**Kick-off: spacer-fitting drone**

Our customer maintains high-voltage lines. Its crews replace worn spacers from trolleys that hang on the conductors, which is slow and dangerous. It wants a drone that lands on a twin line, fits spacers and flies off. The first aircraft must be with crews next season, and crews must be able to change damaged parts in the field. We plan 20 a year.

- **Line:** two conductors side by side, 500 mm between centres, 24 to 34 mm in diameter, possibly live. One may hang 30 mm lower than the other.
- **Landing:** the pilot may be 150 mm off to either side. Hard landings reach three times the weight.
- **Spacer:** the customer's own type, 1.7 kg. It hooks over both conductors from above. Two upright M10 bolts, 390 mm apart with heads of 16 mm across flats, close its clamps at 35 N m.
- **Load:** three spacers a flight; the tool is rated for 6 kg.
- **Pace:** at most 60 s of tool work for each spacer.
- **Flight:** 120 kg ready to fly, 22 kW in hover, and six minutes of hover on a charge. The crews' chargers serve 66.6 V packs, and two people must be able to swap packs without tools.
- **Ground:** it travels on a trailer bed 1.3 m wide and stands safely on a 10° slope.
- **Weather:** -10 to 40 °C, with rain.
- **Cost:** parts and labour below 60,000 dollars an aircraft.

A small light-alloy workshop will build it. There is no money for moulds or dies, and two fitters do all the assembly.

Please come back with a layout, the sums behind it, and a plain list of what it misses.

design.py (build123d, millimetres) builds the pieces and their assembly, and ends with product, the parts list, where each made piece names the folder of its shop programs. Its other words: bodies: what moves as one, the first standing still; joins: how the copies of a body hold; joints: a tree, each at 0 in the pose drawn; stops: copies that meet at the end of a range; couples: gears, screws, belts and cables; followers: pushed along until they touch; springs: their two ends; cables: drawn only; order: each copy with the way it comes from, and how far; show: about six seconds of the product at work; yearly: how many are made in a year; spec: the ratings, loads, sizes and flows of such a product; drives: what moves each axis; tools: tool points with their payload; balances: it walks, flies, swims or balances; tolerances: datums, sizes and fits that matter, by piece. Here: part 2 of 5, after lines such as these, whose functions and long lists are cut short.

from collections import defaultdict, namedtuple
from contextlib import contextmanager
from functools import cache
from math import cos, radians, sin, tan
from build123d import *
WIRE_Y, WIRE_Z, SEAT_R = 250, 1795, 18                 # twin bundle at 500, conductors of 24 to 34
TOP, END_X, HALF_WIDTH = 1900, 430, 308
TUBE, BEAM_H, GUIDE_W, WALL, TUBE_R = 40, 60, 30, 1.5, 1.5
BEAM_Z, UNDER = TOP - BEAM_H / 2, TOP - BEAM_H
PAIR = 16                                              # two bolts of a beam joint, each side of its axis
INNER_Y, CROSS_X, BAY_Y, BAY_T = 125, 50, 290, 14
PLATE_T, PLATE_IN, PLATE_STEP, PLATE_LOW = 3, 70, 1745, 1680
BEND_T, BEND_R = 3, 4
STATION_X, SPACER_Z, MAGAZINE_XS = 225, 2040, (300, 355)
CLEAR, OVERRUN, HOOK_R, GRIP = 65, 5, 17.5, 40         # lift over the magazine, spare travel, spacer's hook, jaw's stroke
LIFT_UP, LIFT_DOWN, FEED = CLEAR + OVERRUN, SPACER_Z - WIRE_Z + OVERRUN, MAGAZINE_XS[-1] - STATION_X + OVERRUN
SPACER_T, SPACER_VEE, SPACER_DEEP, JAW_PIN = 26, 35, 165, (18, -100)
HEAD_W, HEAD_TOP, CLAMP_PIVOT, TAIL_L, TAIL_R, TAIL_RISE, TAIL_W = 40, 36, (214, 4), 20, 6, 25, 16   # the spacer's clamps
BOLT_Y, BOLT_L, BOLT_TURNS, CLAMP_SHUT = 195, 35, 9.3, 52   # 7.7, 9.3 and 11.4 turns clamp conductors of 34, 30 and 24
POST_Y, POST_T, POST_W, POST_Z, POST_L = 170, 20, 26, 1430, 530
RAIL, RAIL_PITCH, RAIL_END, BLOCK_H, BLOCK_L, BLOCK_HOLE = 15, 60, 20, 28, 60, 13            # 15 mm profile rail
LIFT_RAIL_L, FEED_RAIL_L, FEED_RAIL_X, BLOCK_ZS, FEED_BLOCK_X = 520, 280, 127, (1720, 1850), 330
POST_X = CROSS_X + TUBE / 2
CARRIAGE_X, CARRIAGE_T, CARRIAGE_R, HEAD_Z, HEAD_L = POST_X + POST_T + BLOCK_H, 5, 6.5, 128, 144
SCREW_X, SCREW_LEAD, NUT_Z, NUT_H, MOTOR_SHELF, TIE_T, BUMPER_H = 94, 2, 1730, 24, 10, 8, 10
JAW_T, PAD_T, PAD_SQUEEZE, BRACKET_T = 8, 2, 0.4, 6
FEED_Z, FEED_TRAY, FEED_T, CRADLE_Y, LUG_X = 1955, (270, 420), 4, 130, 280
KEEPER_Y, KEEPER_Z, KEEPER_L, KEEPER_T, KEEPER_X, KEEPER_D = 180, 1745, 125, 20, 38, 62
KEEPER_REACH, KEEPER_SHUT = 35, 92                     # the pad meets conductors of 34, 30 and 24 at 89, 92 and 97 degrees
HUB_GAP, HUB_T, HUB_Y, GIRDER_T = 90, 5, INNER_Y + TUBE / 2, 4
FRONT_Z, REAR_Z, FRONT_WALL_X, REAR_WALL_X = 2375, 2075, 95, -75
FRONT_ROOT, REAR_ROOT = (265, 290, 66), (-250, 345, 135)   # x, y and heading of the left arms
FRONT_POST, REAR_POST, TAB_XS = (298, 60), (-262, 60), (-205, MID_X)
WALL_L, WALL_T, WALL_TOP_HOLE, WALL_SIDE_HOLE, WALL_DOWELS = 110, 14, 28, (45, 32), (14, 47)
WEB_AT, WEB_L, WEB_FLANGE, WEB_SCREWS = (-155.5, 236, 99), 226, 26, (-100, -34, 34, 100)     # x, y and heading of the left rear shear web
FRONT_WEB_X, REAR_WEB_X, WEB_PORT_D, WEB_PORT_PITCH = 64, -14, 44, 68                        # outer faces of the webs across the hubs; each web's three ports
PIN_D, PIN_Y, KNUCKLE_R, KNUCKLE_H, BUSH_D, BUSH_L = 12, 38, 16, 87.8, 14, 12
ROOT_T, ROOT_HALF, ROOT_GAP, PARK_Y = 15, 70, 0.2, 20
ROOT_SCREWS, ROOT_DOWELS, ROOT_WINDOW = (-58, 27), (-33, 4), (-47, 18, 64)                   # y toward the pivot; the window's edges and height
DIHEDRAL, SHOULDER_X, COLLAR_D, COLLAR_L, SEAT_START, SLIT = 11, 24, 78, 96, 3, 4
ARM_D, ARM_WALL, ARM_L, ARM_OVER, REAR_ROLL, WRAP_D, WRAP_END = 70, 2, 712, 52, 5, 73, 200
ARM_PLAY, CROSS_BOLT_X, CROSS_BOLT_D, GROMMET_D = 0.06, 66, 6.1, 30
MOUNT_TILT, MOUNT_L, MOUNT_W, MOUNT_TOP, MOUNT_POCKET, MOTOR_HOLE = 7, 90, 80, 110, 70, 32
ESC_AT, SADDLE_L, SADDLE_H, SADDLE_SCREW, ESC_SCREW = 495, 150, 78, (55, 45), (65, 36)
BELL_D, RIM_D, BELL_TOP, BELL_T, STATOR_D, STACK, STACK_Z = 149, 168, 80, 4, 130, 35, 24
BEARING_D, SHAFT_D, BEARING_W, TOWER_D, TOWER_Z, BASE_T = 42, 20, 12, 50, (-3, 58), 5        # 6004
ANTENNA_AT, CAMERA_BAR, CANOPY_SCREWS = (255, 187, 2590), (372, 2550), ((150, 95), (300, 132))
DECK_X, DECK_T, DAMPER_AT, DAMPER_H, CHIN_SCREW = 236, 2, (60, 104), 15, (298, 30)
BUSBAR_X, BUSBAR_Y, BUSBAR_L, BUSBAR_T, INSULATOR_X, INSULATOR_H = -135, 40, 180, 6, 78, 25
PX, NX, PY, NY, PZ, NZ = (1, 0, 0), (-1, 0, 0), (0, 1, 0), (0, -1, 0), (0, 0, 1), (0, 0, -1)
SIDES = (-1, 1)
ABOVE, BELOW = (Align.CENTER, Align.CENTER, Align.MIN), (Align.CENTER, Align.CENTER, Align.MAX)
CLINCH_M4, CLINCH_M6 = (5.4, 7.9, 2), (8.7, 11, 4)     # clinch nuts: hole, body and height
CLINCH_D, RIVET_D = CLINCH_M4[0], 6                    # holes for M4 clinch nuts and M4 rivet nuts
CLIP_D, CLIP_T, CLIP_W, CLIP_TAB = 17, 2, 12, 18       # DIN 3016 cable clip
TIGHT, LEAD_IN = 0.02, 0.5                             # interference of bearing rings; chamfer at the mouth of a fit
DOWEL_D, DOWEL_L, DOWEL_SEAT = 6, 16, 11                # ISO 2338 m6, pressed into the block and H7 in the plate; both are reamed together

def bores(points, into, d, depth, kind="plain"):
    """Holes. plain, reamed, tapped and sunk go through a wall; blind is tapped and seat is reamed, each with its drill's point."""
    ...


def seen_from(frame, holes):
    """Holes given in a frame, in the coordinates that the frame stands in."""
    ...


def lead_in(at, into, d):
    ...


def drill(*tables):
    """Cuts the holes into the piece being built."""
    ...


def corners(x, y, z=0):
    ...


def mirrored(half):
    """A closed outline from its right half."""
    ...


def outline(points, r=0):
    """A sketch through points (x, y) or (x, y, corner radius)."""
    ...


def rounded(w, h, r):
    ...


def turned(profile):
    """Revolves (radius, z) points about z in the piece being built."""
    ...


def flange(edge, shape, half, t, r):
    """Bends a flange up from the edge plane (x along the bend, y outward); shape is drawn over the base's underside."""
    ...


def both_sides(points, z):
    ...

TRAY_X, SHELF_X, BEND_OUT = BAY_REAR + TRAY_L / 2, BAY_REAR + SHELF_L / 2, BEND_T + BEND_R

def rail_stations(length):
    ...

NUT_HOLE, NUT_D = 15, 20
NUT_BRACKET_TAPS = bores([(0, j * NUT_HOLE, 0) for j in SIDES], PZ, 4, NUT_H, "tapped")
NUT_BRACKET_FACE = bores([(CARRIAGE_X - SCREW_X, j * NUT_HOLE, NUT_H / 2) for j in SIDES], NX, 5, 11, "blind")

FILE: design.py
@cache
def make_nut_bracket():
    with BuildPart() as bracket:
        with BuildSketch():
            add(outline([(-9, -22, 3), (CARRIAGE_X - SCREW_X, -22), (CARRIAGE_X - SCREW_X, 22), (-9, 22, 3)]))
            with Locations((-20, 0)):
                SlotCenterToCenter(40, NUT_D + 0.2, mode=Mode.SUBTRACT)
        extrude(amount=NUT_H)
        drill(NUT_BRACKET_TAPS, NUT_BRACKET_FACE)
    return bracket.part


# The carriage's x runs across the line, its y up from the spacer's centre line and its z forward.
GRIPPER_HOLE, GRIPPER_MID, RUNNER_HOLE = (22, 20), -5, (27, 18)
CARRIAGE_HALF, CARRIAGE_LOW, RIB_H, RIB_TOP = POST_Y + 30, BLOCK_ZS[0] - SPACER_Z - 24, 36, 70
HEAD_EDGE = Plane((0, HEAD_Z - CARRIAGE_T - CARRIAGE_R, 0))
RIB_EDGES = [Plane((j * CARRIAGE_HALF, (CARRIAGE_LOW + RIB_TOP) / 2, CARRIAGE_T), x_dir=(0, j, 0), z_dir=NZ) for j in SIDES]   # folded back round the rails
CARRIAGE_BLOCK_HOLES = bores([(j * POST_Y + x, z - SPACER_Z + y, CARRIAGE_T) for j in SIDES for z in BLOCK_ZS for x, y, _ in corners(BLOCK_HOLE, BLOCK_HOLE)], NZ, 4.5, CARRIAGE_T)
CARRIAGE_NUT_HOLES = bores([(-INNER_Y + j * NUT_HOLE, NUT_Z + NUT_H / 2 - SPACER_Z, CARRIAGE_T) for j in SIDES], NZ, 5.5, CARRIAGE_T)
CARRIAGE_GRIPPER_HOLES = bores([(x, GRIPPER_MID + y, 0) for x, y, _ in corners(*GRIPPER_HOLE)], PZ, 5.5, CARRIAGE_T)
CARRIAGE_HEAD_HOLES = (bores([(j * BOLT_Y + y, HEAD_Z, STATION_X - CARRIAGE_X + x) for j in SIDES for x, y, _ in corners(*RUNNER_HOLE)], NY, 5.5, CARRIAGE_T)
                       + bores([(j * BOLT_Y, HEAD_Z, STATION_X - CARRIAGE_X) for j in SIDES], NY, 28, CARRIAGE_T))


@cache
def make_carriage():
    half, rib, top, root = BOLT_Y + 30, (RIB_TOP - CARRIAGE_LOW) / 2, HEAD_EDGE.origin.Y, CARRIAGE_T + CARRIAGE_R
    with BuildPart() as carriage:
        with BuildSketch():
            add(outline(mirrored([(CARRIAGE_HALF, CARRIAGE_LOW), (CARRIAGE_HALF, RIB_TOP + 10, 12), (half, RIB_TOP + 30, 10), (half, top)])))
            add(outline(mirrored([(140, -265), (140, -85)]), 20), mode=Mode.SUBTRACT)
            with Locations([(j * 100, 15) for j in SIDES]):
                Circle(30, mode=Mode.SUBTRACT)
            with Locations((0, -305)):
                SlotOverall(170, 36, mode=Mode.SUBTRACT)
        extrude(amount=CARRIAGE_T)
        head = outline(mirrored([(half, root), (half, HEAD_L, 8)])) - [Pos(j * 90, 80) * rounded(140, 70, 18) for j in SIDES]
        flange(HEAD_EDGE, head, half, CARRIAGE_T, CARRIAGE_R)
        for edge in RIB_EDGES:
            flange(edge, outline(mirrored([(rib, root), (rib, RIB_H, 8)])), rib, CARRIAGE_T, CARRIAGE_R)
        drill(CARRIAGE_BLOCK_HOLES, CARRIAGE_NUT_HOLES, CARRIAGE_GRIPPER_HOLES, CARRIAGE_HEAD_HOLES)
    return carriage.part


# Gripper and jaws are drawn in the carriage's axes too.
FIXED_FACE = STATION_X - CARRIAGE_X + SPACER_T / 2 + PAD_T
MOVING_FACE = STATION_X - CARRIAGE_X - SPACER_T / 2 - PAD_T + PAD_SQUEEZE - JAW_T
GRIPPER_LOW, SLIDE_L, SLIDE_H, SLIDE_HOLE = GRIPPER_MID - 30, 30, 18, 16
GRIPPER_THREADS = [h for z, into in ((CARRIAGE_T, PZ), (FIXED_FACE, NZ)) for h in bores([(x, GRIPPER_MID + y, z) for x, y, _ in corners(*GRIPPER_HOLE)], into, 5, 12, "tapped")]
SLIDE_THREADS = bores([(j * SLIDE_HOLE, GRIPPER_LOW - 10, MOVING_FACE) for j in SIDES], NZ, 5, 12, "tapped")


def slide_tang(more):
    return outline(mirrored([(8 + more, GRIPPER_LOW - 1), (8 + more, GRIPPER_LOW + 5 - more), (14 + more, GRIPPER_LOW + 5 - more), (14 + more, GRIPPER_LOW + 14 + more)]))


@cache
def make_gripper():
    with BuildPart() as gripper:
        extrude(Plane((0, GRIPPER_MID, CARRIAGE_T)) * rounded(64, 60, 5), FIXED_FACE - CARRIAGE_T)
        extrude(Plane.XY.offset(MOVING_FACE) * slide_tang(0.05), -SLIDE_L - GRIP, mode=Mode.SUBTRACT)
        drill(GRIPPER_THREADS)
    return gripper.part


@cache
def make_gripper_slide():
    with BuildPart() as slide:
        extrude(Plane((0, GRIPPER_LOW - 0.2 - SLIDE_H / 2, MOVING_FACE)) * rounded(50, SLIDE_H, 2), -SLIDE_L)
        extrude(Plane.XY.offset(MOVING_FACE) * slide_tang(0), -SLIDE_L)
        drill(SLIDE_THREADS)
    return slide.part


JAW_LOW = JAW_PIN[1] - 18
FIXED_JAW_HOLES = bores([(x, GRIPPER_MID + y, JAW_T) for x, y, _ in corners(*GRIPPER_HOLE)], NZ, 5.5, JAW_T)
MOVING_JAW_SCREWS = bores([(*h.at[:2], JAW_T) for h in SLIDE_THREADS], NZ, 5.5, JAW_T)
JAW_PINS = bores(both_sides([JAW_PIN], JAW_T), NZ, 7.97, JAW_T, "reamed")   # 8 m6 dowels, pressed in


@cache
def make_fixed_jaw():
    with BuildPart() as jaw:
        with BuildSketch():
            add(outline(mirrored([(33, JAW_LOW), (33, GRIPPER_MID + 31)]), 6))
            with Locations((0, -52)):
                Circle(16, mode=Mode.SUBTRACT)
        extrude(amount=JAW_T)
        drill(FIXED_JAW_HOLES)
    return jaw.part


@cache
def make_moving_jaw():
    with BuildPart() as jaw:
        extrude(outline(mirrored([(33, JAW_LOW), (33, -75), (26, GRIPPER_LOW - 0.5)]), 4), JAW_T)
        drill(MOVING_JAW_SCREWS, JAW_PINS)
    return jaw.part


JAW_PAD_HOLES = bores(both_sides([(JAW_PIN[0], 0)], PAD_T), NZ, 10, PAD_T)


@cache
def make_jaw_pad():
    with BuildPart() as pad:
        extrude(rounded(62, 32, 5), PAD_T)
        drill(JAW_PAD_HOLES)
    return pad.part


RUNNER_SCREWS, RUNNER_L, DRIVE = bores(corners(*RUNNER_HOLE, 6), NZ, 5.5, 6), 188, 12.7      # 1/2 inch square drive
SPINDLE_SHOULDER, SOCKET_TOP, SOCKET_L, SOCKET_PIN_Z = -4, -28, 62, -40
FLOAT, HEX_DEEP = 12, 30                               # the socket gives until it finds the hexagon; the bolt's head then sinks inside it
PIN_SLOT = (FLOAT + 3.1, 3.6)                          # wide enough for the unsqueezed ends of an ISO 8752 pin of 3


@cache
def make_nut_runner():
    with BuildPart() as runner:
        extrude(rounded(66, 50, 6), 6)
        turned([(0, 6), (23, 6), (23, 46), (18, 52), (0, 52)])
        revolve(Pos(0, 0, 28) * outline([(0, 0), (17, 0), (17, -34), (21, -38), (21, -100), (19, -102), (21, -104), (21, -170), (18, -174), (18, -RUNNER_L), (0, -RUNNER_L)]),
                Axis((0, 0, 28), PY))
        Cylinder(10.05, 20, align=ABOVE, mode=Mode.SUBTRACT)
        with Locations((0, 0, 20)):
            Cylinder(15, 12, align=ABOVE, mode=Mode.SUBTRACT)
        drill(RUNNER_SCREWS)
    return runner.part


@cache
def make_runner_spindle():
    with BuildPart() as spindle:
        turned([(0, SPINDLE_SHOULDER), (11, SPINDLE_SHOULDER), (11, -1), (10, -1), (10, 20.05), (14.8, 20.05), (14.8, 31.9), (0, 31.9)])
        extrude(Plane.XY.offset(SPINDLE_SHOULDER) * rounded(DRIVE, DRIVE, 1), SOCKET_PIN_Z - SPINDLE_SHOULDER - 6)
        drill(bores([(DRIVE, 0, SOCKET_PIN_Z)], NX, 3, 2 * DRIVE))
    return spindle.part


@cache
def make_bolt_socket():   # 16 across flats; it slides on the square, with a slot for the pin
    low = SOCKET_TOP - SOCKET_L
    with BuildPart() as socket:
        turned([(0, SOCKET_TOP), (12, SOCKET_TOP), (12, low + 1), (11, low), (0, low)])
        extrude(Plane.XY.offset(SOCKET_TOP) * rounded(DRIVE + 0.1, DRIVE + 0.1, 1), HEX_DEEP - SOCKET_L, mode=Mode.SUBTRACT)
        with BuildSketch(Plane.XY.offset(low)):
            RegularPolygon(8.1, 6, major_radius=False)
        extrude(amount=HEX_DEEP, mode=Mode.SUBTRACT)
        with Locations((0, 0, low)):
            Cone(10.5, 8, 2.5, align=ABOVE, mode=Mode.SUBTRACT)   # lead-in
        with BuildSketch(Plane.YZ):
            with Locations((0, SOCKET_PIN_Z - FLOAT / 2)):
                SlotOverall(*PIN_SLOT, rotation=90)
        extrude(amount=DRIVE, both=True, mode=Mode.SUBTRACT)
    return socket.part


SOCKET_SPRING = {"wire": 1.2, "outer": 20.4, "active_coils": 3.5, "free_length": 32, "fitted_length": SPINDLE_SHOULDER - SOCKET_TOP}   # 7 to 17 N


@cache
def make_socket_spring():
    with BuildPart() as spring:
        Cylinder(SOCKET_SPRING["outer"] / 2, SOCKET_SPRING["fitted_length"], align=ABOVE)
        Hole(SOCKET_SPRING["outer"] / 2 - SOCKET_SPRING["wire"])
    return spring.part


def spacer_underside(y):
    return abs(y) * tan(radians(SPACER_VEE)) - SPACER_DEEP


BALL_V, BOSS_LOW, CLAMP_PIN_D = -57.5, 21, 10
BOLT_THREADS = bores([(j * BOLT_Y, HEAD_TOP, 0) for j in SIDES], NY, 10, HEAD_TOP - BOSS_LOW, "tapped")


def spacer_key(more=0):
    """The wedge under the spacer that centres it in a cradle, about the cradle's middle."""
    low = spacer_underside(CRADLE_Y) - 13 - more
    return [(-3 - more, low), (3 + more, low), (12 + more, low + 24), (-12 - more, low + 24)]


@cache
def make_spacer():
    """Twin-bundle spacer: x across the line, y up from the hooks' centres. Each head is slotted for a pivoting jaw."""
    (pivot, rise), inner = CLAMP_PIVOT, BOLT_Y - 17
    cheek = WIRE_Y - HOOK_R - pivot
    with BuildPart() as spacer:
        with BuildSketch():
            add(outline(mirrored([(0, -SPACER_DEEP, 20), (BOLT_Y, spacer_underside(BOLT_Y)), (BOLT_Y, 8), (75, -70, 30)])))
            with Locations([(j * JAW_PIN[0], JAW_PIN[1] + 20) for j in SIDES]):
                SlotCenterToCenter(40, 8.2, rotation=90, mode=Mode.SUBTRACT)   # open upward: a dead gripper pulls out at 240 N
            with Locations(both_sides([(55, -95)], 0) + [(0, -134, 0)]):
                Circle(13, mode=Mode.SUBTRACT)
            for j in SIDES:
                with Locations([(j * y, spacer_underside(y) + 22) for y in (100, 160)]):
                    SlotOverall(30, 14, rotation=j * SPACER_VEE, mode=Mode.SUBTRACT)
                add(outline([(j * (CRADLE_Y + y), v) for y, v in spacer_key()]))
            with Locations(both_sides([(CRADLE_Y, BALL_V)], 0)):
                Circle(2.25, mode=Mode.SUBTRACT)
        extrude(amount=SPACER_T / 2, both=True)
        for j in SIDES:
            head = [(inner, spacer_underside(inner)), (BOLT_Y + 6, spacer_underside(BOLT_Y + 6), 3), (BOLT_Y + 9, rise - cheek, 3), (pivot + cheek, rise - cheek, cheek - 0.5),
                    (WIRE_Y - HOOK_R, HOOK_R), (WIRE_Y + HOOK_R, HOOK_R), (WIRE_Y + HOOK_R, -14, 10), (WIRE_Y + 24, -26, 1), (WIRE_Y + 27, -26, 1),
                    (WIRE_Y + 27, HEAD_TOP, 26), (inner, HEAD_TOP, 4)]
            prong = [(WIRE_Y + 8, 22), (WIRE_Y + 22, 18), (WIRE_Y + 27, 58, 30), (WIRE_Y - 6, 86, 2), (WIRE_Y - 11, 80, 2), (WIRE_Y + 15, 54, 20)]
            with BuildSketch() as hook:
                add(outline([(j * p[0], *p[1:]) for p in head]))
                with Locations((j * WIRE_Y, 0)):
                    Rectangle(2 * HOOK_R, HOOK_R, align=(Align.CENTER, Align.MIN))
                    Circle(HOOK_R, mode=Mode.SUBTRACT)
            extrude(hook.sketch, HEAD_W / 2, both=True)
            extrude(outline([(j * p[0], *p[1:]) for p in prong]), 11, both=True)
            slot = [(inner + 7, -14, 6), (BOLT_Y + 9, -24), (WIRE_Y - 10, -24), (WIRE_Y - 10, 8), (pivot + 8, BOSS_LOW), (inner + 7, BOSS_LOW)]
            extrude(outline([(j * p[0], *p[1:]) for p in slot]), TAIL_W / 2 + 0.2, both=True, mode=Mode.SUBTRACT)
        drill(BOLT_THREADS)
        with Locations(both_sides([CLAMP_PIVOT], 0)):
            Cylinder(CLAMP_PIN_D / 2, HEAD_W + 3)
    return spacer.part


@cache
def make_spacer_jaw():
    """Hangs open by its weight, about its pin. The bolt presses its tail down, and its finger swings under the conductor"""
    nose, seat = Vector(-TAIL_L, 0).rotate(Axis.Z, -TAIL_RISE), (27.9, -23.6)
    with BuildPart() as jaw:
        with BuildSketch() as finger:
            add(outline([(4, -16), (10.5, -14), (11.2, -24), (18, -34), (18, -44, 3), (9, -48, 7), (2.5, -38, 12)]))
            with Locations(seat):
                Circle(17, mode=Mode.SUBTRACT)
            Circle(20, mode=Mode.SUBTRACT)
        extrude(finger.sketch, HEAD_W / 2 - 2, both=True)
        with BuildSketch():
            Circle(12)
            with Locations(nose):
                Circle(TAIL_R)
            add(outline([(nose.X - 5, nose.Y - 3), (-17, -4, 8), (4, -32), (10, -26), (12, 0), (-6, 1), (nose.X + 3, nose.Y + 1)]))
            Circle(CLAMP_PIN_D / 2 + 0.05, mode=Mode.SUBTRACT)
        extrude(amount=TAIL_W / 2, both=True)
    return jaw.part


@cache
def make_spacer_bolt():   # M10, 16 across flats
    with BuildPart() as bolt:
        turned([(0, -BOLT_L), (4, -BOLT_L), (5, 1 - BOLT_L), (5, 0), (0, 0)])
        with BuildSketch():
            RegularPolygon(8, 6, major_radius=False)
        extrude(amount=12)
    return bolt.part


BAY_L = END_X - TUBE / 2 - PLATE_T - POST_X
BAY_SIDE_HOLES = (bores([(0, BEAM_H / 2, FEED_RAIL_X - POST_X + s) for s in rail_stations(FEED_RAIL_L)], NY, 4, 12, "blind")
                  + bores([(BAY_T / 2, -3, FEED_RAIL_X - POST_X + s - RAIL_PITCH / 2) for s in rail_stations(FEED_RAIL_L)], NX, 25, BAY_T)
                  + [h for z, into in ((0, PZ), (BAY_L, NZ)) for h in bores([(0, k * PAIR, z) for k in SIDES], into, 6, 17, "blind")])


@cache
def make_bay_side():
    with BuildPart() as side:
        extrude(rounded(BAY_T, BEAM_H, 1), BAY_L)
        drill(BAY_SIDE_HOLES)
    return side.part


CRADLE_X, LUG_SCREW, LUG_SIZE = sum(MAGAZINE_XS) / 2, 15, (16, 44, 36)
FEED_TOP = TOP + BLOCK_H + FEED_T
FEED_TRAY_SCREWS = bores([(FEED_BLOCK_X + x, j * BAY_Y + y, FEED_T) for j in SIDES for x, y, _ in corners(BLOCK_HOLE, BLOCK_HOLE)], NZ, 4.5, FEED_T)
CRADLE_SCREWS = bores([(CRADLE_X, j * CRADLE_Y + k * 8, 0) for j in SIDES for k in SIDES], PZ, 4.5, FEED_T)
LUG_SCREWS = bores([(LUG_X, BAY_Y + j * LUG_SCREW, 0) for j in SIDES], PZ, 5.5, FEED_T)
FEED_TRAY_HOLES = FEED_TRAY_SCREWS + CRADLE_SCREWS + LUG_SCREWS


@cache
def make_magazine_tray():
    back, front = FEED_TRAY
    half = [(front, 150, 15), (360, BAY_Y + 24, 8), (back, BAY_Y + 24, 5), (back, 95, 5), (MAGAZINE_XS[-1] + 28, 95, 15)]
    with BuildPart() as tray:
        with BuildSketch():
            add(outline([*half, *[(x, -y, r) for x, y, r in reversed(half)]]))
            with Locations([(325, j * 208) for j in SIDES]):
                RectangleRounded(66, 90, 15, mode=Mode.SUBTRACT)
        extrude(amount=FEED_T)
        drill(FEED_TRAY_HOLES)
    return tray.part


PLUNGER_L, PLUNGER_Z, NOTCH_W = 16, SPACER_Z + BALL_V - FEED_TOP, SPACER_T + 0.6   # the ball drops into a round hole of the spacer
CRADLE_L = MAGAZINE_XS[-1] - MAGAZINE_XS[0] + NOTCH_W + 2 * PLUNGER_L
PLUNGER_HOLES = [h for i in SIDES for h in bores([(i * CRADLE_L / 2, 0, PLUNGER_Z)], (-i, 0, 0), 9, PLUNGER_L)]   # for M8 heat-set inserts


@cache
def make_ball_plunger():
    with BuildPart() as plunger:
        Cylinder(4, PLUNGER_L, align=BELOW)
        with Locations((0, 0, 1 - PLUNGER_L)):
            Sphere(2.5)
        key_socket(4, 0, 3)
    return plunger.part


@cache
def make_cradle():
    width, height = 30, 66
    floor = lambda y: SPACER_Z - FEED_TOP + spacer_underside(CRADLE_Y + y)
    with BuildPart() as cradle:
        extrude(rounded(CRADLE_L, width, 5), height)
        for x in MAGAZINE_XS:
            notch = outline([(-width, floor(-width)), (width, floor(width)), (width, 2 * height), (-width, 2 * height)])
            extrude(Plane.YZ.offset(x - CRADLE_X) * notch, NOTCH_W / 2, both=True, mode=Mode.SUBTRACT)
            pocket = outline([(y, SPACER_Z - FEED_TOP + v) for y, v in spacer_key(0.2)])
            extrude(Plane.YZ.offset(x - CRADLE_X) * pocket, NOTCH_W / 2, both=True, mode=Mode.SUBTRACT)
            with Locations((x - CRADLE_X, 0, height)):
                Box(23, 2 * width, 23, rotation=(0, 45, 0), mode=Mode.SUBTRACT)
        drill(bores([(0, k * 8, 0) for k in SIDES], PZ, 3.3, 14), bores([(0, width / 2, z) for z in (26, 46)], NY, 14, width), PLUNGER_HOLES)
    return cradle.part


LUG_TAPS = bores([(0, j * LUG_SCREW, 0) for j in SIDES], PZ, 5, 10, "blind")
LUG_ROD_HOLE = bores([(LUG_SIZE[0] / 2, 0, FEED_Z - FEED_TOP)], NX, 6.6, LUG_SIZE[0])


@cache
def make_feed_lug():
    with BuildPart() as lug:
        extrude(rounded(*LUG_SIZE[:2], 1), LUG_SIZE[2])
        drill(LUG_TAPS, LUG_ROD_HOLE)
    return lug.part


# Drives on the middle beam: z runs forward from the drive's face, y up from its axis.
FEED_HOLE, DRIVE_X = 16, CROSS_X - TUBE / 2 - BRACKET_T
FEED_PLATE_SCREWS = bores(corners(FEED_HOLE, FEED_HOLE, BRACKET_T), NZ, 4.5, BRACKET_T)
FEED_PLATE_HOLES = FEED_PLATE_SCREWS + bores([(0, 0, BRACKET_T)], NZ, 18, BRACKET_T) + bores([(0, BEAM_Z - FEED_Z + k * PAIR, BRACKET_T) for k in SIDES], NZ, 6.6, BRACKET_T)
FEED_THREADS, ROD_OUT = bores(corners(FEED_HOLE, FEED_HOLE), NZ, 4, 10, "tapped"), LUG_X - LUG_SIZE[0] / 2 - DRIVE_X
ROD_THREAD = bores([(0, 0, ROD_OUT)], NZ, 6, 16, "tapped")


@cache
def make_feed_plate():
    with BuildPart() as plate:
        extrude(outline(mirrored([(16, UNDER - FEED_Z), (16, -50), (25, -28), (25, 25)]), 5), BRACKET_T)
        drill(FEED_PLATE_HOLES)
    return plate.part


@cache
def make_feed_actuator():
    with BuildPart() as actuator:
        extrude(rounded(44, 44, 6), -FEED - 50)
        Cylinder(19, FEED + 130, align=BELOW)
        Cylinder(7.05, 20, align=BELOW, mode=Mode.SUBTRACT)
        with Locations((0, 0, -20)):
            Cylinder(11.05, FEED + 20, align=BELOW, mode=Mode.SUBTRACT)
        drill(FEED_THREADS)
    return actuator.part


@cache
def make_feed_rod():
    with BuildPart() as rod:
        turned([(0, -40), (11, -40), (11, -20), (7, -20), (7, ROD_OUT), (0, ROD_OUT)])
        drill(ROD_THREAD)
    return rod.part


KEEPER_HOLE, KEEPER_SHAFT, KEY, KEEPER_MOTOR_L = 18, 14, 5, 275      # DIN 6885 key 5 x 5
KEEPER_PLATE_SCREWS = bores(corners(KEEPER_HOLE, KEEPER_HOLE, BRACKET_T), NZ, 5.5, BRACKET_T)
KEEPER_THREADS = bores(corners(KEEPER_HOLE, KEEPER_HOLE), NZ, 5, 14, "tapped") + bores([(0, 0, -KEEPER_MOTOR_L)], PZ, 16, 10, "tapped")
KEEPER_PLATE_HOLES = (KEEPER_PLATE_SCREWS + bores([(0, 0, BRACKET_T)], NZ, 30.2, BRACKET_T)
                      + bores([(POST_Y - KEEPER_Y, BEAM_Z - KEEPER_Z + k * PAIR, BRACKET_T) for k in SIDES], NZ, 6.6, BRACKET_T))


@cache
def make_keeper_plate():
    half, inner, top = KEEPER_D / 2, POST_Y - KEEPER_Y, TOP - KEEPER_Z
    with BuildPart() as plate:
        extrude(outline([(-half, -half), (half, -half), (half, half + 10), (inner + 18, top), (inner - 18, top), (-half, half + 10)], 6), BRACKET_T)
        drill(KEEPER_PLATE_HOLES)
    return plate.part


@cache
def make_keeper_motor():
    r = KEEPER_D / 2
    with BuildPart() as motor:
        extrude(rounded(KEEPER_D, KEEPER_D, 8), -55)
        turned([(0, 4), (15, 4), (15, -50), (r - 2, -50), (r - 2, -175), (r, -177), (r, -200), (r - 5, -204), (r - 5, -KEEPER_MOTOR_L + 3), (r - 8, -KEEPER_MOTOR_L),
               (0, -KEEPER_MOTOR_L)])
        with Locations((0, 0, 4)):
            Cylinder(KEEPER_SHAFT / 2 + 0.05, 24, align=BELOW, mode=Mode.SUBTRACT)
        with Locations((0, 0, -20)):
            Cylinder(14, 12, align=BELOW, mode=Mode.SUBTRACT)
        drill(KEEPER_THREADS)
    return motor.part


KEEPER_MID = KEEPER_X - DRIVE_X + KEEPER_T / 2


@cache
def make_keeper_shaft():
    r, end = KEEPER_SHAFT / 2 - 0.01, KEEPER_MID + KEEPER_T / 2
    with BuildPart() as shaft:
        turned([(0, -31.9), (13.8, -31.9), (13.8, -20.05), (r, -20.05), (r, end - 0.5), (r - 0.5, end), (0, end)])
        with Locations((0, r - 0.5, KEEPER_MID)):
            Box(KEY - 0.04, KEY, KEEPER_T - 2)
    return shaft.part


@cache
def make_keeper_plug():
    with BuildPart() as plug:
        turned([(0, -8), (8, -8), (8, 0), (16, 0), (16, 25), (14, 27), (14, 70), (8, 95), (0, 95)])
    return plug.part


KEEPER_HUB, KEEPER_PAD_T = 20, 4
KEEPER_BORE = bores([(0, 0, KEEPER_T / 2)], NZ, KEEPER_SHAFT, KEEPER_T, "reamed")
KEEPER_SET_HOLE = bores([(0, KEEPER_HUB, 0)], NY, 5, KEEPER_HUB - KEEPER_SHAFT / 2, "tapped")
KEYWAY = KEEPER_SHAFT / 2 + 2.3


@cache
def make_keeper_arm():
    """Hangs from its shaft; x points toward the conductor."""
    face = KEEPER_REACH - KEEPER_PAD_T
    with BuildPart() as arm:
        with BuildSketch():
            add(outline([(-KEEPER_HUB, KEEPER_HUB, 12), (face - 11, KEEPER_HUB, 12), (face, -30, 20), (face, -KEEPER_L, 3), (face - 16, -KEEPER_L, 6), (-KEEPER_HUB, -12, 20)]))
            with Locations((8, -42)):
                Circle(9, mode=Mode.SUBTRACT)
        extrude(amount=KEEPER_T / 2, both=True)
        with Locations((0, KEYWAY / 2, 0)):
            Box(KEY, KEYWAY, KEEPER_T, mode=Mode.SUBTRACT)
        drill(KEEPER_BORE, KEEPER_SET_HOLE)
    return arm.part


@cache
def make_keeper_pad():
    with BuildPart() as pad:
        extrude(rounded(84, KEEPER_T, 3), KEEPER_PAD_T)
    return pad.part


# ---------------------------------------------------------------- hubs and girders

def root_frame(root, side, z=0):
    """Midway between an arm's two pins, x along the arm."""
    return Pos(root[0], side * root[1], z) * Rot(0, 0, side * root[2])


def near_root(root, side, x, y):
    p = (root_frame(root, side) * Pos(x, y)).position
    return p.X, p.Y


def pivot_side(front, side):
    """Left and right hinges mirror each other: front arms fold back, rear arms forward."""
    return side if front else -side


def near_pivot(front, side, x, y):
    """A point of an arm's root, with y toward the pivot."""
    return near_root(FRONT_ROOT if front else REAR_ROOT, side, x, pivot_side(front, side) * y)


def parking_hole(front):
    """Here the lock pin stands behind the folded knuckle and keeps the arm folded."""
    p = Vector(-KNUCKLE_R - ROOT_GAP - PIN_D / 2, PARK_Y - PIN_Y).rotate(Axis.Z, FOLD[front])
    return p.X, p.Y + PIN_Y


def web_frame(side, z=0):
    """x along a shear web, z from its outer face toward the tail."""
    return Pos(WEB_AT[0], side * WEB_AT[1], z) * Rot(0, 0, side * WEB_AT[2]) * Rot(-90 * side, 0, 0)


def cross_web_frame(front, z=0):
    """The web from wall to wall that keeps a hub square when its two rotors pull unequally."""
    return across(FRONT_WEB_X if front else REAR_WEB_X, -1, 0, z)


FOLD = {True: 180 - FRONT_ROOT[2], False: REAR_ROOT[2]}   # until the arm lies along the line
ROOT_X, WEB_HOLE = -KNUCKLE_R - ROOT_GAP - ROOT_T / 2, WEB_FLANGE - 10
EAR_TIP, EAR_PARK, EAR_BACK = 20, 41, ROOT_X - ROOT_T / 2 - 6


def hub_half(front, more=0):
    """The left half of a hub plate, nose to tail, with the ear that carries the arm."""
    wide, tip, park = ROOT_HALF + more, EAR_TIP + more, EAR_PARK + more
    ear = [(EAR_BACK, -wide, 12), (tip, -wide + 8, 22), (tip, -8, 20), (park, 14, 16), (park, 48, 16), (12, wide - 6, 16), (EAR_BACK, wide, 12)]
    ear = [(*near_pivot(front, 1, x, y), r) for x, y, r in ear][::pivot_side(front, 1)]
    if front:
        back = FRONT_WALL_X - WALL_L / 2 - 3 - more
        return [(316 + more, 70, 20), (306 + more, 185, 20), *ear, (FRONT_WALL_X + WALL_L / 2 + 8 - more, HUB_Y + 6 * more, 5), (back, HUB_Y + 6 * more, 6)]
    return [(REAR_WALL_X + WALL_L / 2 + 3, HUB_Y, 6), (REAR_WALL_X - WALL_L / 2 - 10, HUB_Y, 9), *ear, (-282, 110, 25)]


def hub_outline(front, more=0):
    half = hub_half(front, more)
    return outline([*half, *[(x, -y, r) for x, y, r in reversed(half)]])


def wall_points(front, reach):
    return [((FRONT_WALL_X if front else REAR_WALL_X) + k * reach, j * (HUB_Y - WALL_T / 2)) for j in SIDES for k in SIDES]

def hub_screws(front):
    post = FRONT_POST if front else REAR_POST
    points = [p for j in SIDES for p in ((post[0], j * post[1]), *[near_pivot(front, j, ROOT_X, y) for y in ROOT_SCREWS])] + wall_points(front, WALL_TOP_HOLE)
    return bores([(*p, HUB_T) for p in points], NZ, 6.6, HUB_T)


def web_bolts(front):
    webs = [cross_web_frame(front, HUB_T), *[web_frame(j, HUB_T) for j in SIDES if not front]]
    return bores([(web * Pos(x, 0, WEB_HOLE)).position for web in webs for x in WEB_SCREWS], NZ, 6.6, HUB_T)


ANCHOR_LUG, ANCHOR_T, ANCHOR_THREAD = 16, 1.2, (3, 13)


def ear_holes(front, points, d, kind):
    return bores([(*near_pivot(front, j, *p), HUB_T) for j in SIDES for p in points], NZ, d, HUB_T, kind)


def hub_clip(front, side):   # holds an arm's cables: on the front bottom plate, under the rear top plate
    return Pos(185, side * 95, HUB_T) * Rot(0, 0, 90 - 90 * side) if front else Pos(-218, side * 123, 0) * Rot(180, 0, 90)


def riser_clip(side):   # stands on the rear top plate and relieves the front arms' lugs
    return Pos(-31, side * 50, HUB_T) * Rot(0, 0, 90 - 90 * side)


def hub_holes(front, top):
    """Pivots, lock pins and dowels bear in reamed holes of both plates."""
    holes = hub_screws(front) + ear_holes(front, [(0, PIN_Y), (0, -PIN_Y), parking_hole(front)], PIN_D, "reamed") + web_bolts(front)
    holes += ear_holes(front, [(ROOT_X, y) for y in ROOT_DOWELS], DOWEL_D, "reamed") + bores([(*p, HUB_T) for p in wall_points(front, WALL_DOWELS[0])], NZ, DOWEL_D, HUB_T, "reamed")
    if not top:
        holes += ear_holes(front, [(0, k * ANCHOR_LUG - PIN_Y) for k in SIDES], 4, "tapped")
    if top != front:
        holes += bores([(*tuple((hub_clip(front, j) * Pos(0, CLIP_TAB)).position)[:2], HUB_T) for j in SIDES], NZ, 4, HUB_T, "tapped")
    if front and top:
        holes += bores([(x, j * y, HUB_T) for x, y in CANOPY_SCREWS for j in SIDES] + [(DECK_X + x, y, HUB_T) for x, y, _ in corners(*DAMPER_AT)], NZ, 4, HUB_T, "tapped")
    if front and not top:
        holes += bores([(CHIN_SCREW[0], j * CHIN_SCREW[1], HUB_T) for j in SIDES], NZ, 4, HUB_T, "tapped")
    if not front and top:
        holes += bores([(riser_clip(j) * Pos(0, CLIP_TAB)).position for j in SIDES], NZ, 4, HUB_T, "tapped")
    if not front and not top:
        holes += bores([(BUSBAR_X + x, y, HUB_T) for x, y, _ in corners(INSULATOR_X, BUSBAR_Y)], NZ, 6.6, HUB_T)
    return holes


def hub_plate(front, top):
    if front:
        windows = [[(172, -62), (276, -62), (276, 62), (172, 62)], [(62, -62), (132, -62), (132, 62), (62, 62)] if top else [(58, -108), (150, -108), (150, 108), (58, 108)]]
        windows += [[(186, j * 128), (276, j * 128), (272, j * 198), (204, j * 228)] for j in SIDES]
    else:
        windows = [[(-186, -108), (-74, -108), (-74, 108), (-186, 108)] if not top else [(-236, -108), (-44, -108), (-44, 108), (-236, 108)]]
        windows += [[(-250, j * 140), (-184, j * 140), (-206, j * 280), (-244, j * 246)] for j in SIDES]
    with BuildPart() as plate:
        with BuildSketch():
            add(hub_outline(front))
            for window in windows:
                add(outline(window, 14), mode=Mode.SUBTRACT)
        extrude(amount=HUB_T)
        drill(hub_holes(front, top))
    return plate.part


@cache
def make_front_top_plate():
    return hub_plate(True, True)


@cache
def make_front_bottom_plate():
    return hub_plate(True, False)


@cache
def make_rear_top_plate():
    return hub_plate(False, True)


@cache
def make_rear_bottom_plate():
    return hub_plate(False, False)


def end_holes(points, *size):
    return [h for k in SIDES for h in bores([(x, y, k * HUB_GAP / 2) for x, y in points], (0, 0, -k), *size)]


def end_taps(points):
    return end_holes(points, 6, 17, "blind")


WALL_END_DOWELS = end_holes([(i * WALL_DOWELS[0], 0) for i in SIDES], DOWEL_D - TIGHT, DOWEL_SEAT + 1, "seat")
HUB_WALL_HOLES = (end_taps([(i * WALL_TOP_HOLE, 0) for i in SIDES]) + bores([(x, WALL_T / 2, z) for x, z, _ in corners(*WALL_SIDE_HOLE)], NY, 6, WALL_T, "tapped")
                  + WALL_END_DOWELS + bores([(i * WALL_DOWELS[1], WALL_T / 2, 0) for i in SIDES], NY, DOWEL_D - TIGHT, WALL_T, "reamed")
                  + bores([(x, WALL_T / 2, z) for x, z in ((-27, 0), (27, 0), (0, -17), (0, 17))], NY, 25, WALL_T))


@cache
def make_hub_wall():
    with BuildPart() as wall:
        Box(WALL_L, WALL_T, HUB_GAP)
        drill(HUB_WALL_HOLES)
    return wall.part


WEB_EDGES = [Plane((0, j * (HUB_GAP / 2 - BEND_OUT), 0), x_dir=(j, 0, 0), z_dir=PZ) for j in SIDES]
WEB_HOLES = [h for j in SIDES for h in bores([(x, j * HUB_GAP / 2, WEB_HOLE) for x in WEB_SCREWS], (0, -j, 0), CLINCH_M6[0], BEND_T)]
WEB_PORTS = [(k * WEB_PORT_PITCH, 0, 0) for k in (-1, 0, 1)]


@cache
def make_shear_web():   # a channel between a hub's plates: across each hub, and from each rear root block to its wall
    with BuildPart() as web:
        with BuildSketch():
            Rectangle(WEB_L, HUB_GAP - 2 * BEND_OUT)
            with Locations(WEB_PORTS):
                Circle(WEB_PORT_D / 2, mode=Mode.SUBTRACT)
        extrude(amount=BEND_T)
        for edge in WEB_EDGES:
            flange(edge, outline(mirrored([(WEB_L / 2, BEND_OUT), (WEB_L / 2, WEB_FLANGE, 5)])), WEB_L / 2, BEND_T, BEND_R)
        drill(WEB_HOLES)
    return web.part


ROOT_BLOCK_DOWELS = end_holes([(0, y) for y in ROOT_DOWELS], DOWEL_D - TIGHT, (HUB_GAP - ROOT_WINDOW[2]) / 2, "reamed")
ROOT_BLOCK_HOLES = end_taps([(0, y) for y in ROOT_SCREWS]) + ROOT_BLOCK_DOWELS


def fold_stop(front, x):
    """A point of the bevel on which the folded socket lies."""
    return x, PIN_Y + (KNUCKLE_R + ROOT_GAP + (ROOT_X + x) * sin(radians(FOLD[front]))) / cos(radians(FOLD[front]))


def root_block(front):   # its face stops the open arm, its bevel the folded one
    half, (low, high, tall) = ROOT_T / 2, ROOT_WINDOW
    tip = fold_stop(front, 2 - half)
    with BuildPart() as block:
        extrude(outline([(-half, -ROOT_HALF), (half, -ROOT_HALF), fold_stop(front, half), tip, (-half, tip[1])]), HUB_GAP / 2, both=True)
        extrude(Plane.YZ * Pos((low + high) / 2, 0) * rounded(high - low, tall, 9), ROOT_T, both=True, mode=Mode.SUBTRACT)
        drill(ROOT_BLOCK_HOLES)
    return block.part


@cache
def make_root_block():
    return root_block(True)


@cache
def make_rear_root_block():
    return root_block(False)


HUB_POST_D, HUB_POST_HOLES = 14, end_taps([(0, 0)])


@cache
def make_hub_post():
    with BuildPart() as post:
        Cylinder(HUB_POST_D / 2, HUB_GAP)
        chamfer(post.edges().filter_by(GeomType.CIRCLE), 0.5)
        drill(HUB_POST_HOLES)
    return post.part


# The girder's x runs along the line, its y is the height above the floor.
GIRDER_HUB_BOLTS = [(x + dx, z + dz) for x, z in ((FRONT_WALL_X, FRONT_Z), (REAR_WALL_X, REAR_Z)) for dx, dz, _ in corners(*WALL_SIDE_HOLE)]
GIRDER_DOWELS = [(x + i * WALL_DOWELS[1], z) for x, z in ((FRONT_WALL_X, FRONT_Z), (REAR_WALL_X, REAR_Z)) for i in SIDES]
GIRDER_TAIL, GIRDER_CROWN = (-285, REAR_Z + HUB_GAP / 2 + 25), (FRONT_WALL_X - WALL_L / 2 - 8, FRONT_Z + HUB_GAP / 2)
SPINE_T, SPINE_R, SPINE_L, SPINE_H, SPINE_SCREWS, SPINE_AT = 1.5, 2, 320, 26, (-144, -48, 48, 144), 230
SLOPE = (Vector(GIRDER_CROWN) - Vector(GIRDER_TAIL)).normalized()
SPINE_FRAME = Plane((GIRDER_TAIL[0], 0, GIRDER_TAIL[1]), x_dir=(SLOPE.X, 0, SLOPE.Y), z_dir=(SLOPE.Y, 0, -SLOPE.X)).location * Pos(SPINE_AT, 0, 0)
SPINE_EDGES = [Plane((0, j * (HUB_Y - SPINE_T - SPINE_R), 0), x_dir=(j, 0, 0), z_dir=PZ) for j in SIDES]
SPINE_HOLES = [h for j in SIDES for h in bores([(x, j * HUB_Y, SPINE_H - 10) for x in SPINE_SCREWS], (0, -j, 0), CLINCH_D, SPINE_T, "reamed")]
GIRDER_HOLES = (bores([(*p, GIRDER_T / 2) for p in GIRDER_HUB_BOLTS + [(x, BEAM_Z + k * PAIR) for x in TAB_XS for k in SIDES]], NZ, 6.6, GIRDER_T)
                + bores([(*p, GIRDER_T / 2) for p in GIRDER_DOWELS], NZ, DOWEL_D, GIRDER_T, "reamed")
                + bores([(h.at[0], h.at[2], GIRDER_T / 2) for h in seen_from(SPINE_FRAME, SPINE_HOLES) if h.at[1] > 0], NZ, 4.5, GIRDER_T))


@cache
def make_spine_cover():   # braces the girders against sway and roofs the busbars
    with BuildPart() as cover:
        Box(SPINE_L, 2 * SPINE_EDGES[1].origin.Y, SPINE_T, align=ABOVE)
        for edge in SPINE_EDGES:
            flange(edge, outline(mirrored([(SPINE_L / 2, SPINE_T + SPINE_R), (SPINE_L / 2, SPINE_H, 5)])), SPINE_L / 2, SPINE_T, SPINE_R)
        drill(SPINE_HOLES)
    return cover.part


@cache
def make_girder():
    low, high, notch, tab = REAR_Z - HUB_GAP / 2 - HUB_T - 2, REAR_Z + HUB_GAP / 2 + HUB_T + 6, REAR_WALL_X - WALL_L / 2 - 2, TUBE / 2
    back, front = TAB_XS
    nose = FRONT_WALL_X + WALL_L / 2 + 1
    with BuildPart() as girder:
        with BuildSketch():
            add(outline([(back - tab, UNDER), (back + tab, UNDER), (back + tab, 1935, 15), (front - tab, 1935, 15), (front - tab, UNDER), (front + tab, UNDER),
                (front + tab, 1930, 40),
                         (-8, 2030, 40), (-8, 2140, 60), (nose, 2318), (nose, GIRDER_CROWN[1]), (*GIRDER_CROWN, 20), GIRDER_TAIL, (GIRDER_TAIL[0], high),
                         (notch, high, 3.5), (notch, low, 3.5), (back - tab, low)], 5))
            for window in ([(-190, 1960), (-80, 1960), (-62, 2002), (-190, 2002)], [(-150, 2170), (-48, 2160), (-48, 2260)], [(-18, 2195), (85, 2305), (-18, 2290)]):
                add(outline(window, 10), mode=Mode.SUBTRACT)
        extrude(amount=GIRDER_T / 2, both=True)
        drill(GIRDER_HOLES)
    return girder.part


BUSBAR_W, BUSBAR_STUDS = 25, (-52, -26, 26, 52)
BUSBAR_SCREWS = bores([(i * INSULATOR_X, 0, BUSBAR_T) for i in SIDES], NZ, 6.6, BUSBAR_T)
BRANCH_BOLTS, MAIN_BOLT = bores([(x, 0, 0) for x in BUSBAR_STUDS], PZ, 6.6, BUSBAR_T), bores([(0, 0, 0)], PZ, 10.5, BUSBAR_T)


@cache
def make_busbar():
    with BuildPart() as bar:
        Box(BUSBAR_L, BUSBAR_W, BUSBAR_T, align=ABOVE)
        drill(BUSBAR_SCREWS, BRANCH_BOLTS, MAIN_BOLT)
    return bar.part


Lug = namedtuple("Lug", "hole width t reach barrel high")
BRANCH_LUG, MAIN_LUG = Lug(6.4, 13, 2.5, 15, 8.5, 26), Lug(10.5, 24, 4, 27, 17, 42)   # angled tube lugs for 16 and 70 mm2


@cache
def make_cable_lug(size):   # with the cable's end crimped in
    with BuildPart() as lug:
        extrude(Pos(0, (size.reach - size.width / 2 + size.t / 2) / 2) * rounded(size.width, size.reach + size.width / 2 + size.t / 2, 1), size.t)
        with Locations((0, size.reach, 0)):
            Box(size.width, size.t, size.high / 3, align=ABOVE)
        with Locations((0, size.reach, size.high / 4)):
            Cylinder(size.barrel / 2, 0.75 * size.high, align=ABOVE)
        Hole(size.hole / 2)
    return lug.part


BUS_BOX, BUS_WALL, BUS_SCREW = (188, 160, 64), 2, (86, 72)
BUS_LID_SCREWS = bores(corners(*BUS_SCREW, BUS_WALL), NZ, 4.5, BUS_WALL)


@cache
def make_busbar_box():   # keeps rain and fingers off bars and lugs, and drains through its two sleeves
    (length, width, height), sleeves = BUS_BOX, [(0, j * (BUSBAR_Y + MAIN_LUG.reach), BUS_WALL) for j in SIDES]
    with BuildPart() as box:
        extrude(rounded(length, width, 8), height)
        extrude(Plane.XY.offset(BUS_WALL) * rounded(length - 2 * BUS_WALL, width - 2 * BUS_WALL, 8 - BUS_WALL), height, mode=Mode.SUBTRACT)
        with Locations(corners(*BUS_SCREW, height)):
            Cylinder(7, 16, align=BELOW)
        with Locations(sleeves):
            Cylinder(11, 30, align=BELOW)
        drill(bores(sleeves, NZ, MAIN_LUG.barrel + 1, 30), bores(corners(*BUS_SCREW, height), NZ, 3.3, 14), bores(corners(INSULATOR_X, BUSBAR_Y), PZ, 6.6, BUS_WALL))
    return box.part


@cache
def make_busbar_lid():   # a tight collar for each arm lead
    collars = [(x, j * (BUSBAR_Y - BRANCH_LUG.reach), 0) for x in BUSBAR_STUDS for j in SIDES]
    with BuildPart() as lid:
        extrude(rounded(*BUS_BOX[:2], 8), BUS_WALL)
        with GridLocations(1, 2 * BUS_SCREW[1] - 24, 1, 2):
            Box(BUS_BOX[0] - 12, BUS_WALL, 8, align=BELOW)
        with GridLocations(2 * INSULATOR_X - 14, 1, 2, 1):
            Box(BUS_WALL, 2 * BUS_SCREW[1] - 24, 8, align=BELOW)
        with Locations(collars):
            Cylinder(6.5, 5, align=ABOVE)
        drill(BUS_LID_SCREWS, bores(collars, PZ, 8.6, 5))
    return lid.part


INSULATOR_THREADS = bores([(0, 0, 0)], PZ, 6, 11.5, "tapped") + bores([(0, 0, INSULATOR_H)], NZ, 6, 11.5, "tapped")


@cache
def make_insulator():
    with BuildPart() as insulator:
        turned([(0, 0), (9, 0), (11, INSULATOR_H / 2), (9, INSULATOR_H), (0, INSULATOR_H)])
        drill(INSULATOR_THREADS)
    return insulator.part


# ---------------------------------------------------------------- arms

TUBE_FRAME = Pos(SHOULDER_X, 0, 0) * Rot(0, -DIHEDRAL, 0)      # x along the tube, in the socket
LUG_HALF, COLLAR_SCREW_Y, COLLAR_SCREW_XS, SLIT_START, CABLE_WAY = 11, 46, (50, 82), 16, 54


COLLAR_SCREWS = seen_from(TUBE_FRAME, bores([(x, COLLAR_SCREW_Y, LUG_HALF) for x in COLLAR_SCREW_XS], NZ, 5.5, LUG_HALF))
COLLAR_TAPS = seen_from(TUBE_FRAME, bores([(x, COLLAR_SCREW_Y, -LUG_HALF) for x in COLLAR_SCREW_XS], PZ, 5, LUG_HALF, "tapped"))
# A fitted bolt across each clamp sets the motor's cant and keeps the tube in; it is only snugged
COLLAR_BOLT = bores([(CROSS_BOLT_X, 0, COLLAR_D / 2 - 1)], NZ, CROSS_BOLT_D, COLLAR_D - 2)
MOUNT_BOLT = bores([(0, MOUNT_W / 2 - 1, 0)], NY, CROSS_BOLT_D, MOUNT_W - 2)
SOCKET_PIN_HOLES = bores([(0, j * PIN_Y, KNUCKLE_H / 2) for j in SIDES], NZ, BUSH_D, KNUCKLE_H, "reamed")


def clamp_section(r, lug, walls=0):
    """A disc with a lug toward +x; walls carries its full width on toward -x."""
    with BuildSketch() as sketch:
        Circle(r)
        Rectangle(lug, 2 * LUG_HALF, align=(Align.MIN, Align.CENTER))
        fillet([v for v in sketch.vertices() if abs(abs(v.Y) - LUG_HALF) < 0.01 and v.X < lug - 1], 10.5)
        if walls:
            Rectangle(walls, 2 * r, align=(Align.MAX, Align.CENTER))
    return sketch.sketch


def collar_section():
    return clamp_section(COLLAR_D / 2, PIN_Y + KNUCKLE_R)


def spot_faces(screws, rise=6):
    """Flat seats for the heads of clamp screws, cut from above."""
    return [h._replace(at=tuple(Vector(h.at) - Vector(h.into) * rise), d=9, depth=rise) for h in screws]


def bolt_seats(bolt):
    """Flats for the head and the nut of a cross bolt."""
    (at, into, _, grip, _), = bolt
    return bores([Vector(at) - Vector(into)], into, 14, 1) + bores([Vector(at) + Vector(into) * (grip + 1)], -Vector(into), 14, 1)


@cache
def make_arm_socket():
    half, across = PIN_Y + KNUCKLE_R, Plane(TUBE_FRAME * Plane.YZ.location)
    with BuildPart() as socket:
        extrude(outline([(-KNUCKLE_R, -half, KNUCKLE_R), (60, -half), (60, half), (-KNUCKLE_R, half, KNUCKLE_R)]), KNUCKLE_H / 2, both=True)
        split(bisect_by=across, keep=Keep.BOTTOM)
        extrude(across * collar_section(), COLLAR_L)
        with Locations(across.offset(SEAT_START)):
            Cylinder(ARM_D / 2, COLLAR_L, align=ABOVE, mode=Mode.SUBTRACT)
            Cylinder(CABLE_WAY / 2, 70, align=BELOW, mode=Mode.SUBTRACT)
        with BuildSketch(Plane(TUBE_FRAME * Plane.XZ.location)):
            with Locations((SLIT_START + COLLAR_L / 2, 0)):
                SlotOverall(COLLAR_L, SLIT)
        extrude(amount=-half, mode=Mode.SUBTRACT)
        drill(SOCKET_PIN_HOLES, COLLAR_SCREWS, COLLAR_TAPS, spot_faces(COLLAR_SCREWS), seen_from(TUBE_FRAME, COLLAR_BOLT + bolt_seats(COLLAR_BOLT)))
        lead_in(across.offset(COLLAR_L).origin, -across.z_dir, ARM_D)
        for j in SIDES:
            lead_in((0, j * PIN_Y, -KNUCKLE_H / 2), PZ, BUSH_D)
    return socket.part


@cache
def make_bush():
    with BuildPart() as bush:
        turned([(PIN_D / 2 + 0.01, 1), (10, 1), (10, 0), (BUSH_D / 2 + TIGHT, 0), (BUSH_D / 2 + TIGHT, 1 - BUSH_L), (PIN_D / 2 + 0.01, 1 - BUSH_L)])
    return bush.part


HUB_H, SHANK_R = HUB_GAP + 2 * HUB_T, PIN_D / 2 - 0.02


@cache
def make_pivot_screw():   # ISO 7379, 12 x 100 with M10
    with BuildPart() as screw:
        turned([(0, 9), (8.5, 9), (9, 8.5), (9, 0), (SHANK_R, 0), (SHANK_R, -HUB_H), (5, -HUB_H), (5, -HUB_H - 16), (0, -HUB_H - 16)])
        with BuildSketch(Plane.XY.offset(9)):
            RegularPolygon(3, 6, major_radius=False)
        extrude(amount=-5, mode=Mode.SUBTRACT)
    return screw.part


KNOB_D, KNOB_H, LOCK_R, LOCK_L, LOCK_TIP, LOCK_THREAD = 28, 16, PIN_D / 2 - 0.04, HUB_H + 15, 10, 13.5
LOCK_PROFILE = [(0, KNOB_H), (KNOB_D / 2 - 1, KNOB_H), (KNOB_D / 2, KNOB_H - 1), (KNOB_D / 2, 1), (KNOB_D / 2 - 1, 0), (LOCK_R, 0),
                (LOCK_R, 1.5 - HUB_H), (LOCK_TIP / 2, 0.5 - HUB_H), (LOCK_TIP / 2, 1 - LOCK_L), (LOCK_TIP / 2 - 1, -LOCK_L), (0, -LOCK_L)]
TOMMY_HOLE = bores([(KNOB_D / 2, 0, KNOB_H / 2)], NX, 6, KNOB_D)


@cache
def make_lock_pin():   # knurled knob with a hole for a tommy bar, M10 tip
    with BuildPart() as pin:
        turned(LOCK_PROFILE)
        drill(TOMMY_HOLE)
    return pin.part


ANCHOR_SCREWS = bores([(0, k * ANCHOR_LUG, ANCHOR_T) for k in SIDES], NZ, 4.5, ANCHOR_T)


@cache
def make_anchor_nut():
    with BuildPart() as nut:
        extrude(rounded(14, 2 * ANCHOR_LUG + 10, 6), ANCHOR_T)
        Cylinder(9, ANCHOR_THREAD[1], align=ABOVE)
        Hole(LOCK_TIP / 2)
        drill(ANCHOR_SCREWS, bores([(0, 0, 0)], PZ, PIN_D, ANCHOR_THREAD[0]))
    return nut.part


@cache
def make_arm_tube(roll):   # ground outside; its glass plies keep the carbon off the aluminium and the cables
    with BuildPart() as tube:
        with BuildSketch(Plane.YZ.offset(SEAT_START)):
            Circle((ARM_D - ARM_PLAY) / 2)
            Circle(ARM_D / 2 - ARM_WALL, mode=Mode.SUBTRACT)
        extrude(amount=ARM_L + ARM_OVER - SEAT_START)
        chamfer(tube.edges().filter_by(GeomType.CIRCLE).group_by(SortBy.RADIUS)[-1], LEAD_IN)
        wrap = [(COLLAR_L + 2, ARM_D / 2 - 1), (COLLAR_L + 2, WRAP_D / 2), (WRAP_END, WRAP_D / 2), (WRAP_END + 6, ARM_D / 2 - 1)]
        revolve(outline(wrap), Axis.X)                   # extra plies where it bends most
        drill(bores([(ESC_AT, 0, ARM_D / 2 + 1)], NZ, GROMMET_D, ARM_D / 4), COLLAR_BOLT, seen_from(Pos(ARM_L, 0, 0) * Rot(roll, 0, 0), MOUNT_BOLT))
    return tube.part


@cache
def make_arm_grommet():   # as it lies in the tube's wall; its inner lip is left out
    r = GROMMET_D / 2
    with BuildPart() as grommet:
        turned([(r - 2, 0), (r + 2, 0), (r + 2, ARM_D), (r - 2, ARM_D)])
        Cylinder(ARM_D / 2 + 1.5, ARM_D, rotation=(0, 90, 0), mode=Mode.INTERSECT)
        with BuildPart(mode=Mode.SUBTRACT):
            Cylinder((ARM_D - ARM_PLAY) / 2, ARM_D, rotation=(0, 90, 0))
            Cylinder(r, ARM_D, align=ABOVE, mode=Mode.SUBTRACT)
        Cylinder(ARM_D / 2 - ARM_WALL - 1, ARM_D, rotation=(0, 90, 0), mode=Mode.SUBTRACT)
    return grommet.part


CAP_DRAIN = bores([(ARM_D / 2, 0, 8)], NX, 4, 6)       # the lowest point of a drooping arm; the cap is glued in with this hole down


@cache
def make_arm_cap():
    r, spigot = ARM_D / 2, ARM_D / 2 - ARM_WALL - 0.15
    with BuildPart() as cap:
        turned([(0, 20), (r - 8, 20), (r, 12), (r, 0), (spigot, 0), (spigot, -14), (spigot - 1, -15), (spigot - 2.5, -15), (spigot - 2.5, 11), (r - 9, 17.5), (0, 17.5)])
        drill(CAP_DRAIN)
    return cap.part


BORE_FRAME = Rot(0, -MOUNT_TILT, 0)                    # x along the tube, in the motor mount
MOUNT_LUG, MOUNT_SCREW_Z, MOUNT_SCREW_XS, POCKET_FLOOR, VENT_X, VENT_Z = 54, -47, (-32, 18), 44, 16, (74, 48)
MOUNT_WINDOW = (46, 50, 76)                            # width, height and centre, in both end faces
MOUNT_SCREWS = seen_from(BORE_FRAME, bores([(x, LUG_HALF, MOUNT_SCREW_Z) for x in MOUNT_SCREW_XS], NY, 5.5, LUG_HALF))
MOUNT_CLAMP_TAPS = seen_from(BORE_FRAME, bores([(x, -LUG_HALF, MOUNT_SCREW_Z) for x in MOUNT_SCREW_XS], PY, 5, LUG_HALF, "tapped"))
MOUNT_TAPS = bores(corners(MOTOR_HOLE, MOTOR_HOLE, MOUNT_TOP), NZ, 6, 14, "blind")


def mount_section():
    return clamp_section(MOUNT_W / 2, MOUNT_LUG, MOUNT_TOP + 20)


@cache
def make_motor_mount():
    across = Plane(BORE_FRAME * Plane((0, 0, 0), x_dir=NZ, z_dir=PX).location)
    with BuildPart() as mount:
        extrude(across * mount_section(), MOUNT_L, both=True)
        with Locations((0, 0, MOUNT_TOP)):
            Box(MOUNT_L, 2 * MOUNT_W, 2 * MOUNT_TOP, align=BELOW, mode=Mode.INTERSECT)
            Cylinder(MOUNT_POCKET / 2, MOUNT_TOP - POCKET_FLOOR, align=BELOW, mode=Mode.SUBTRACT)
        with Locations(across):
            Cylinder(ARM_D / 2, 2 * MOUNT_L, mode=Mode.SUBTRACT)
        Box(2 * MOUNT_L, SLIT, MOUNT_TOP, align=BELOW, mode=Mode.SUBTRACT)
        with BuildSketch(Plane.XZ):
            with Locations([(k * VENT_X, VENT_Z[0]) for k in (-1, 0, 1)]):
                SlotOverall(VENT_Z[1], 10, rotation=90)
        extrude(amount=MOUNT_W, both=True, mode=Mode.SUBTRACT)
        extrude(Plane.YZ * Pos(0, MOUNT_WINDOW[2]) * rounded(*MOUNT_WINDOW[:2], 11), MOUNT_L, both=True, mode=Mode.SUBTRACT)
        drill(MOUNT_SCREWS, MOUNT_CLAMP_TAPS, spot_faces(MOUNT_SCREWS), MOUNT_TAPS, MOUNT_BOLT, bolt_seats(MOUNT_BOLT))
        lead_in((0, 0, MOUNT_TOP), NZ, MOUNT_POCKET)
    return mount.part


SADDLE_GAP, EAR_T = 1, 6
STRAP_SCREWS = bores(corners(*SADDLE_SCREW, -SADDLE_GAP - EAR_T), PZ, 4.5, EAR_T)


@cache
def make_saddle():
    with BuildPart() as saddle:
        extrude(Plane.XY.offset(SADDLE_GAP) * rounded(SADDLE_L, 2 * ESC_SCREW[1] + 14, 6), SADDLE_H - SADDLE_GAP)
        with Locations(corners(*SADDLE_SCREW, SADDLE_GAP)):
            Cylinder(6, 18, align=ABOVE)
        extrude(Plane.XY.offset(SADDLE_GAP) * rounded(SADDLE_L - 32, 2 * ESC_SCREW[1] + 8, 4), SADDLE_H, mode=Mode.SUBTRACT)
        with Locations([(i * SADDLE_SCREW[0], 0, SADDLE_GAP) for i in SIDES]):
            Box(12, 2 * SADDLE_SCREW[1], 18, align=ABOVE)
        with Locations((0, 0, 56)):
            with GridLocations(40, 1, 3, 1):
                Box(30, 3 * ARM_D, 22, mode=Mode.SUBTRACT)
            Box(2 * SADDLE_L, 52, 26, mode=Mode.SUBTRACT)
        Cylinder(ARM_D / 2, 2 * SADDLE_L, rotation=(0, 90, 0), mode=Mode.SUBTRACT)
        drill(bores(corners(*SADDLE_SCREW, SADDLE_GAP), PZ, 3.3, 14), bores(corners(*ESC_SCREW, SADDLE_H), NZ, 3.3, 14))
    return saddle.part


@cache
def make_saddle_strap():
    with BuildPart() as strap:
        Cylinder(ARM_D / 2 + 2.5, SADDLE_L, rotation=(0, 90, 0))
        split(bisect_by=Plane.XY.offset(-SADDLE_GAP), keep=Keep.BOTTOM)
        for i in SIDES:
            extrude(Plane((i * SADDLE_SCREW[0], 0, -SADDLE_GAP)) * rounded(16, 2 * SADDLE_SCREW[1] + 13, 6), -EAR_T)
        Cylinder(ARM_D / 2, 2 * SADDLE_L, rotation=(0, 90, 0), mode=Mode.SUBTRACT)
        drill(STRAP_SCREWS)
    return strap.part


ESC_SCREWS, ESC_L = bores(corners(*ESC_SCREW, 4), NZ, 4.5, 4), 166


@cache
def make_speed_controller():
    with BuildPart() as esc:
        extrude(rounded(ESC_L, 2 * ESC_SCREW[1] + 16, 8), 4)
        extrude(Plane.XY.offset(4) * rounded(ESC_L, 2 * ESC_SCREW[1] - 12, 8), 28)
        extrude(Plane.XY.offset(4) * rounded(2 * ESC_SCREW[0] - 14, 2 * ESC_SCREW[1] + 16, 4), 28)
        with Locations((0, 0, 32)):
            with GridLocations(10, 1, 10, 1):
                Box(3, 2 * ESC_SCREW[1] + 6, 14, align=ABOVE)
        drill(ESC_SCREWS)
    return esc.part


# ---------------------------------------------------------------- motors: z from the mount's top face

TOWER_R, STATOR_SEAT, STATOR_HUB_D, STATOR_HOLE_R = TOWER_D / 2 - 0.02, STACK_Z - 2, 70, 30   # the stator slips on and is screwed down
BASE_OUTSIDE = [(MOUNT_POCKET / 2 - 0.55, TOWER_Z[0]), (MOUNT_POCKET / 2 - 0.05, TOWER_Z[0] + 0.5), (MOUNT_POCKET / 2 - 0.05, 0), (68, 0), (68, BASE_T),
                (STATOR_HUB_D / 2, BASE_T), (STATOR_HUB_D / 2, STATOR_SEAT),
                (TOWER_R, STATOR_SEAT), (TOWER_R, TOWER_Z[1] - 1), (TOWER_R - 0.6, TOWER_Z[1])]
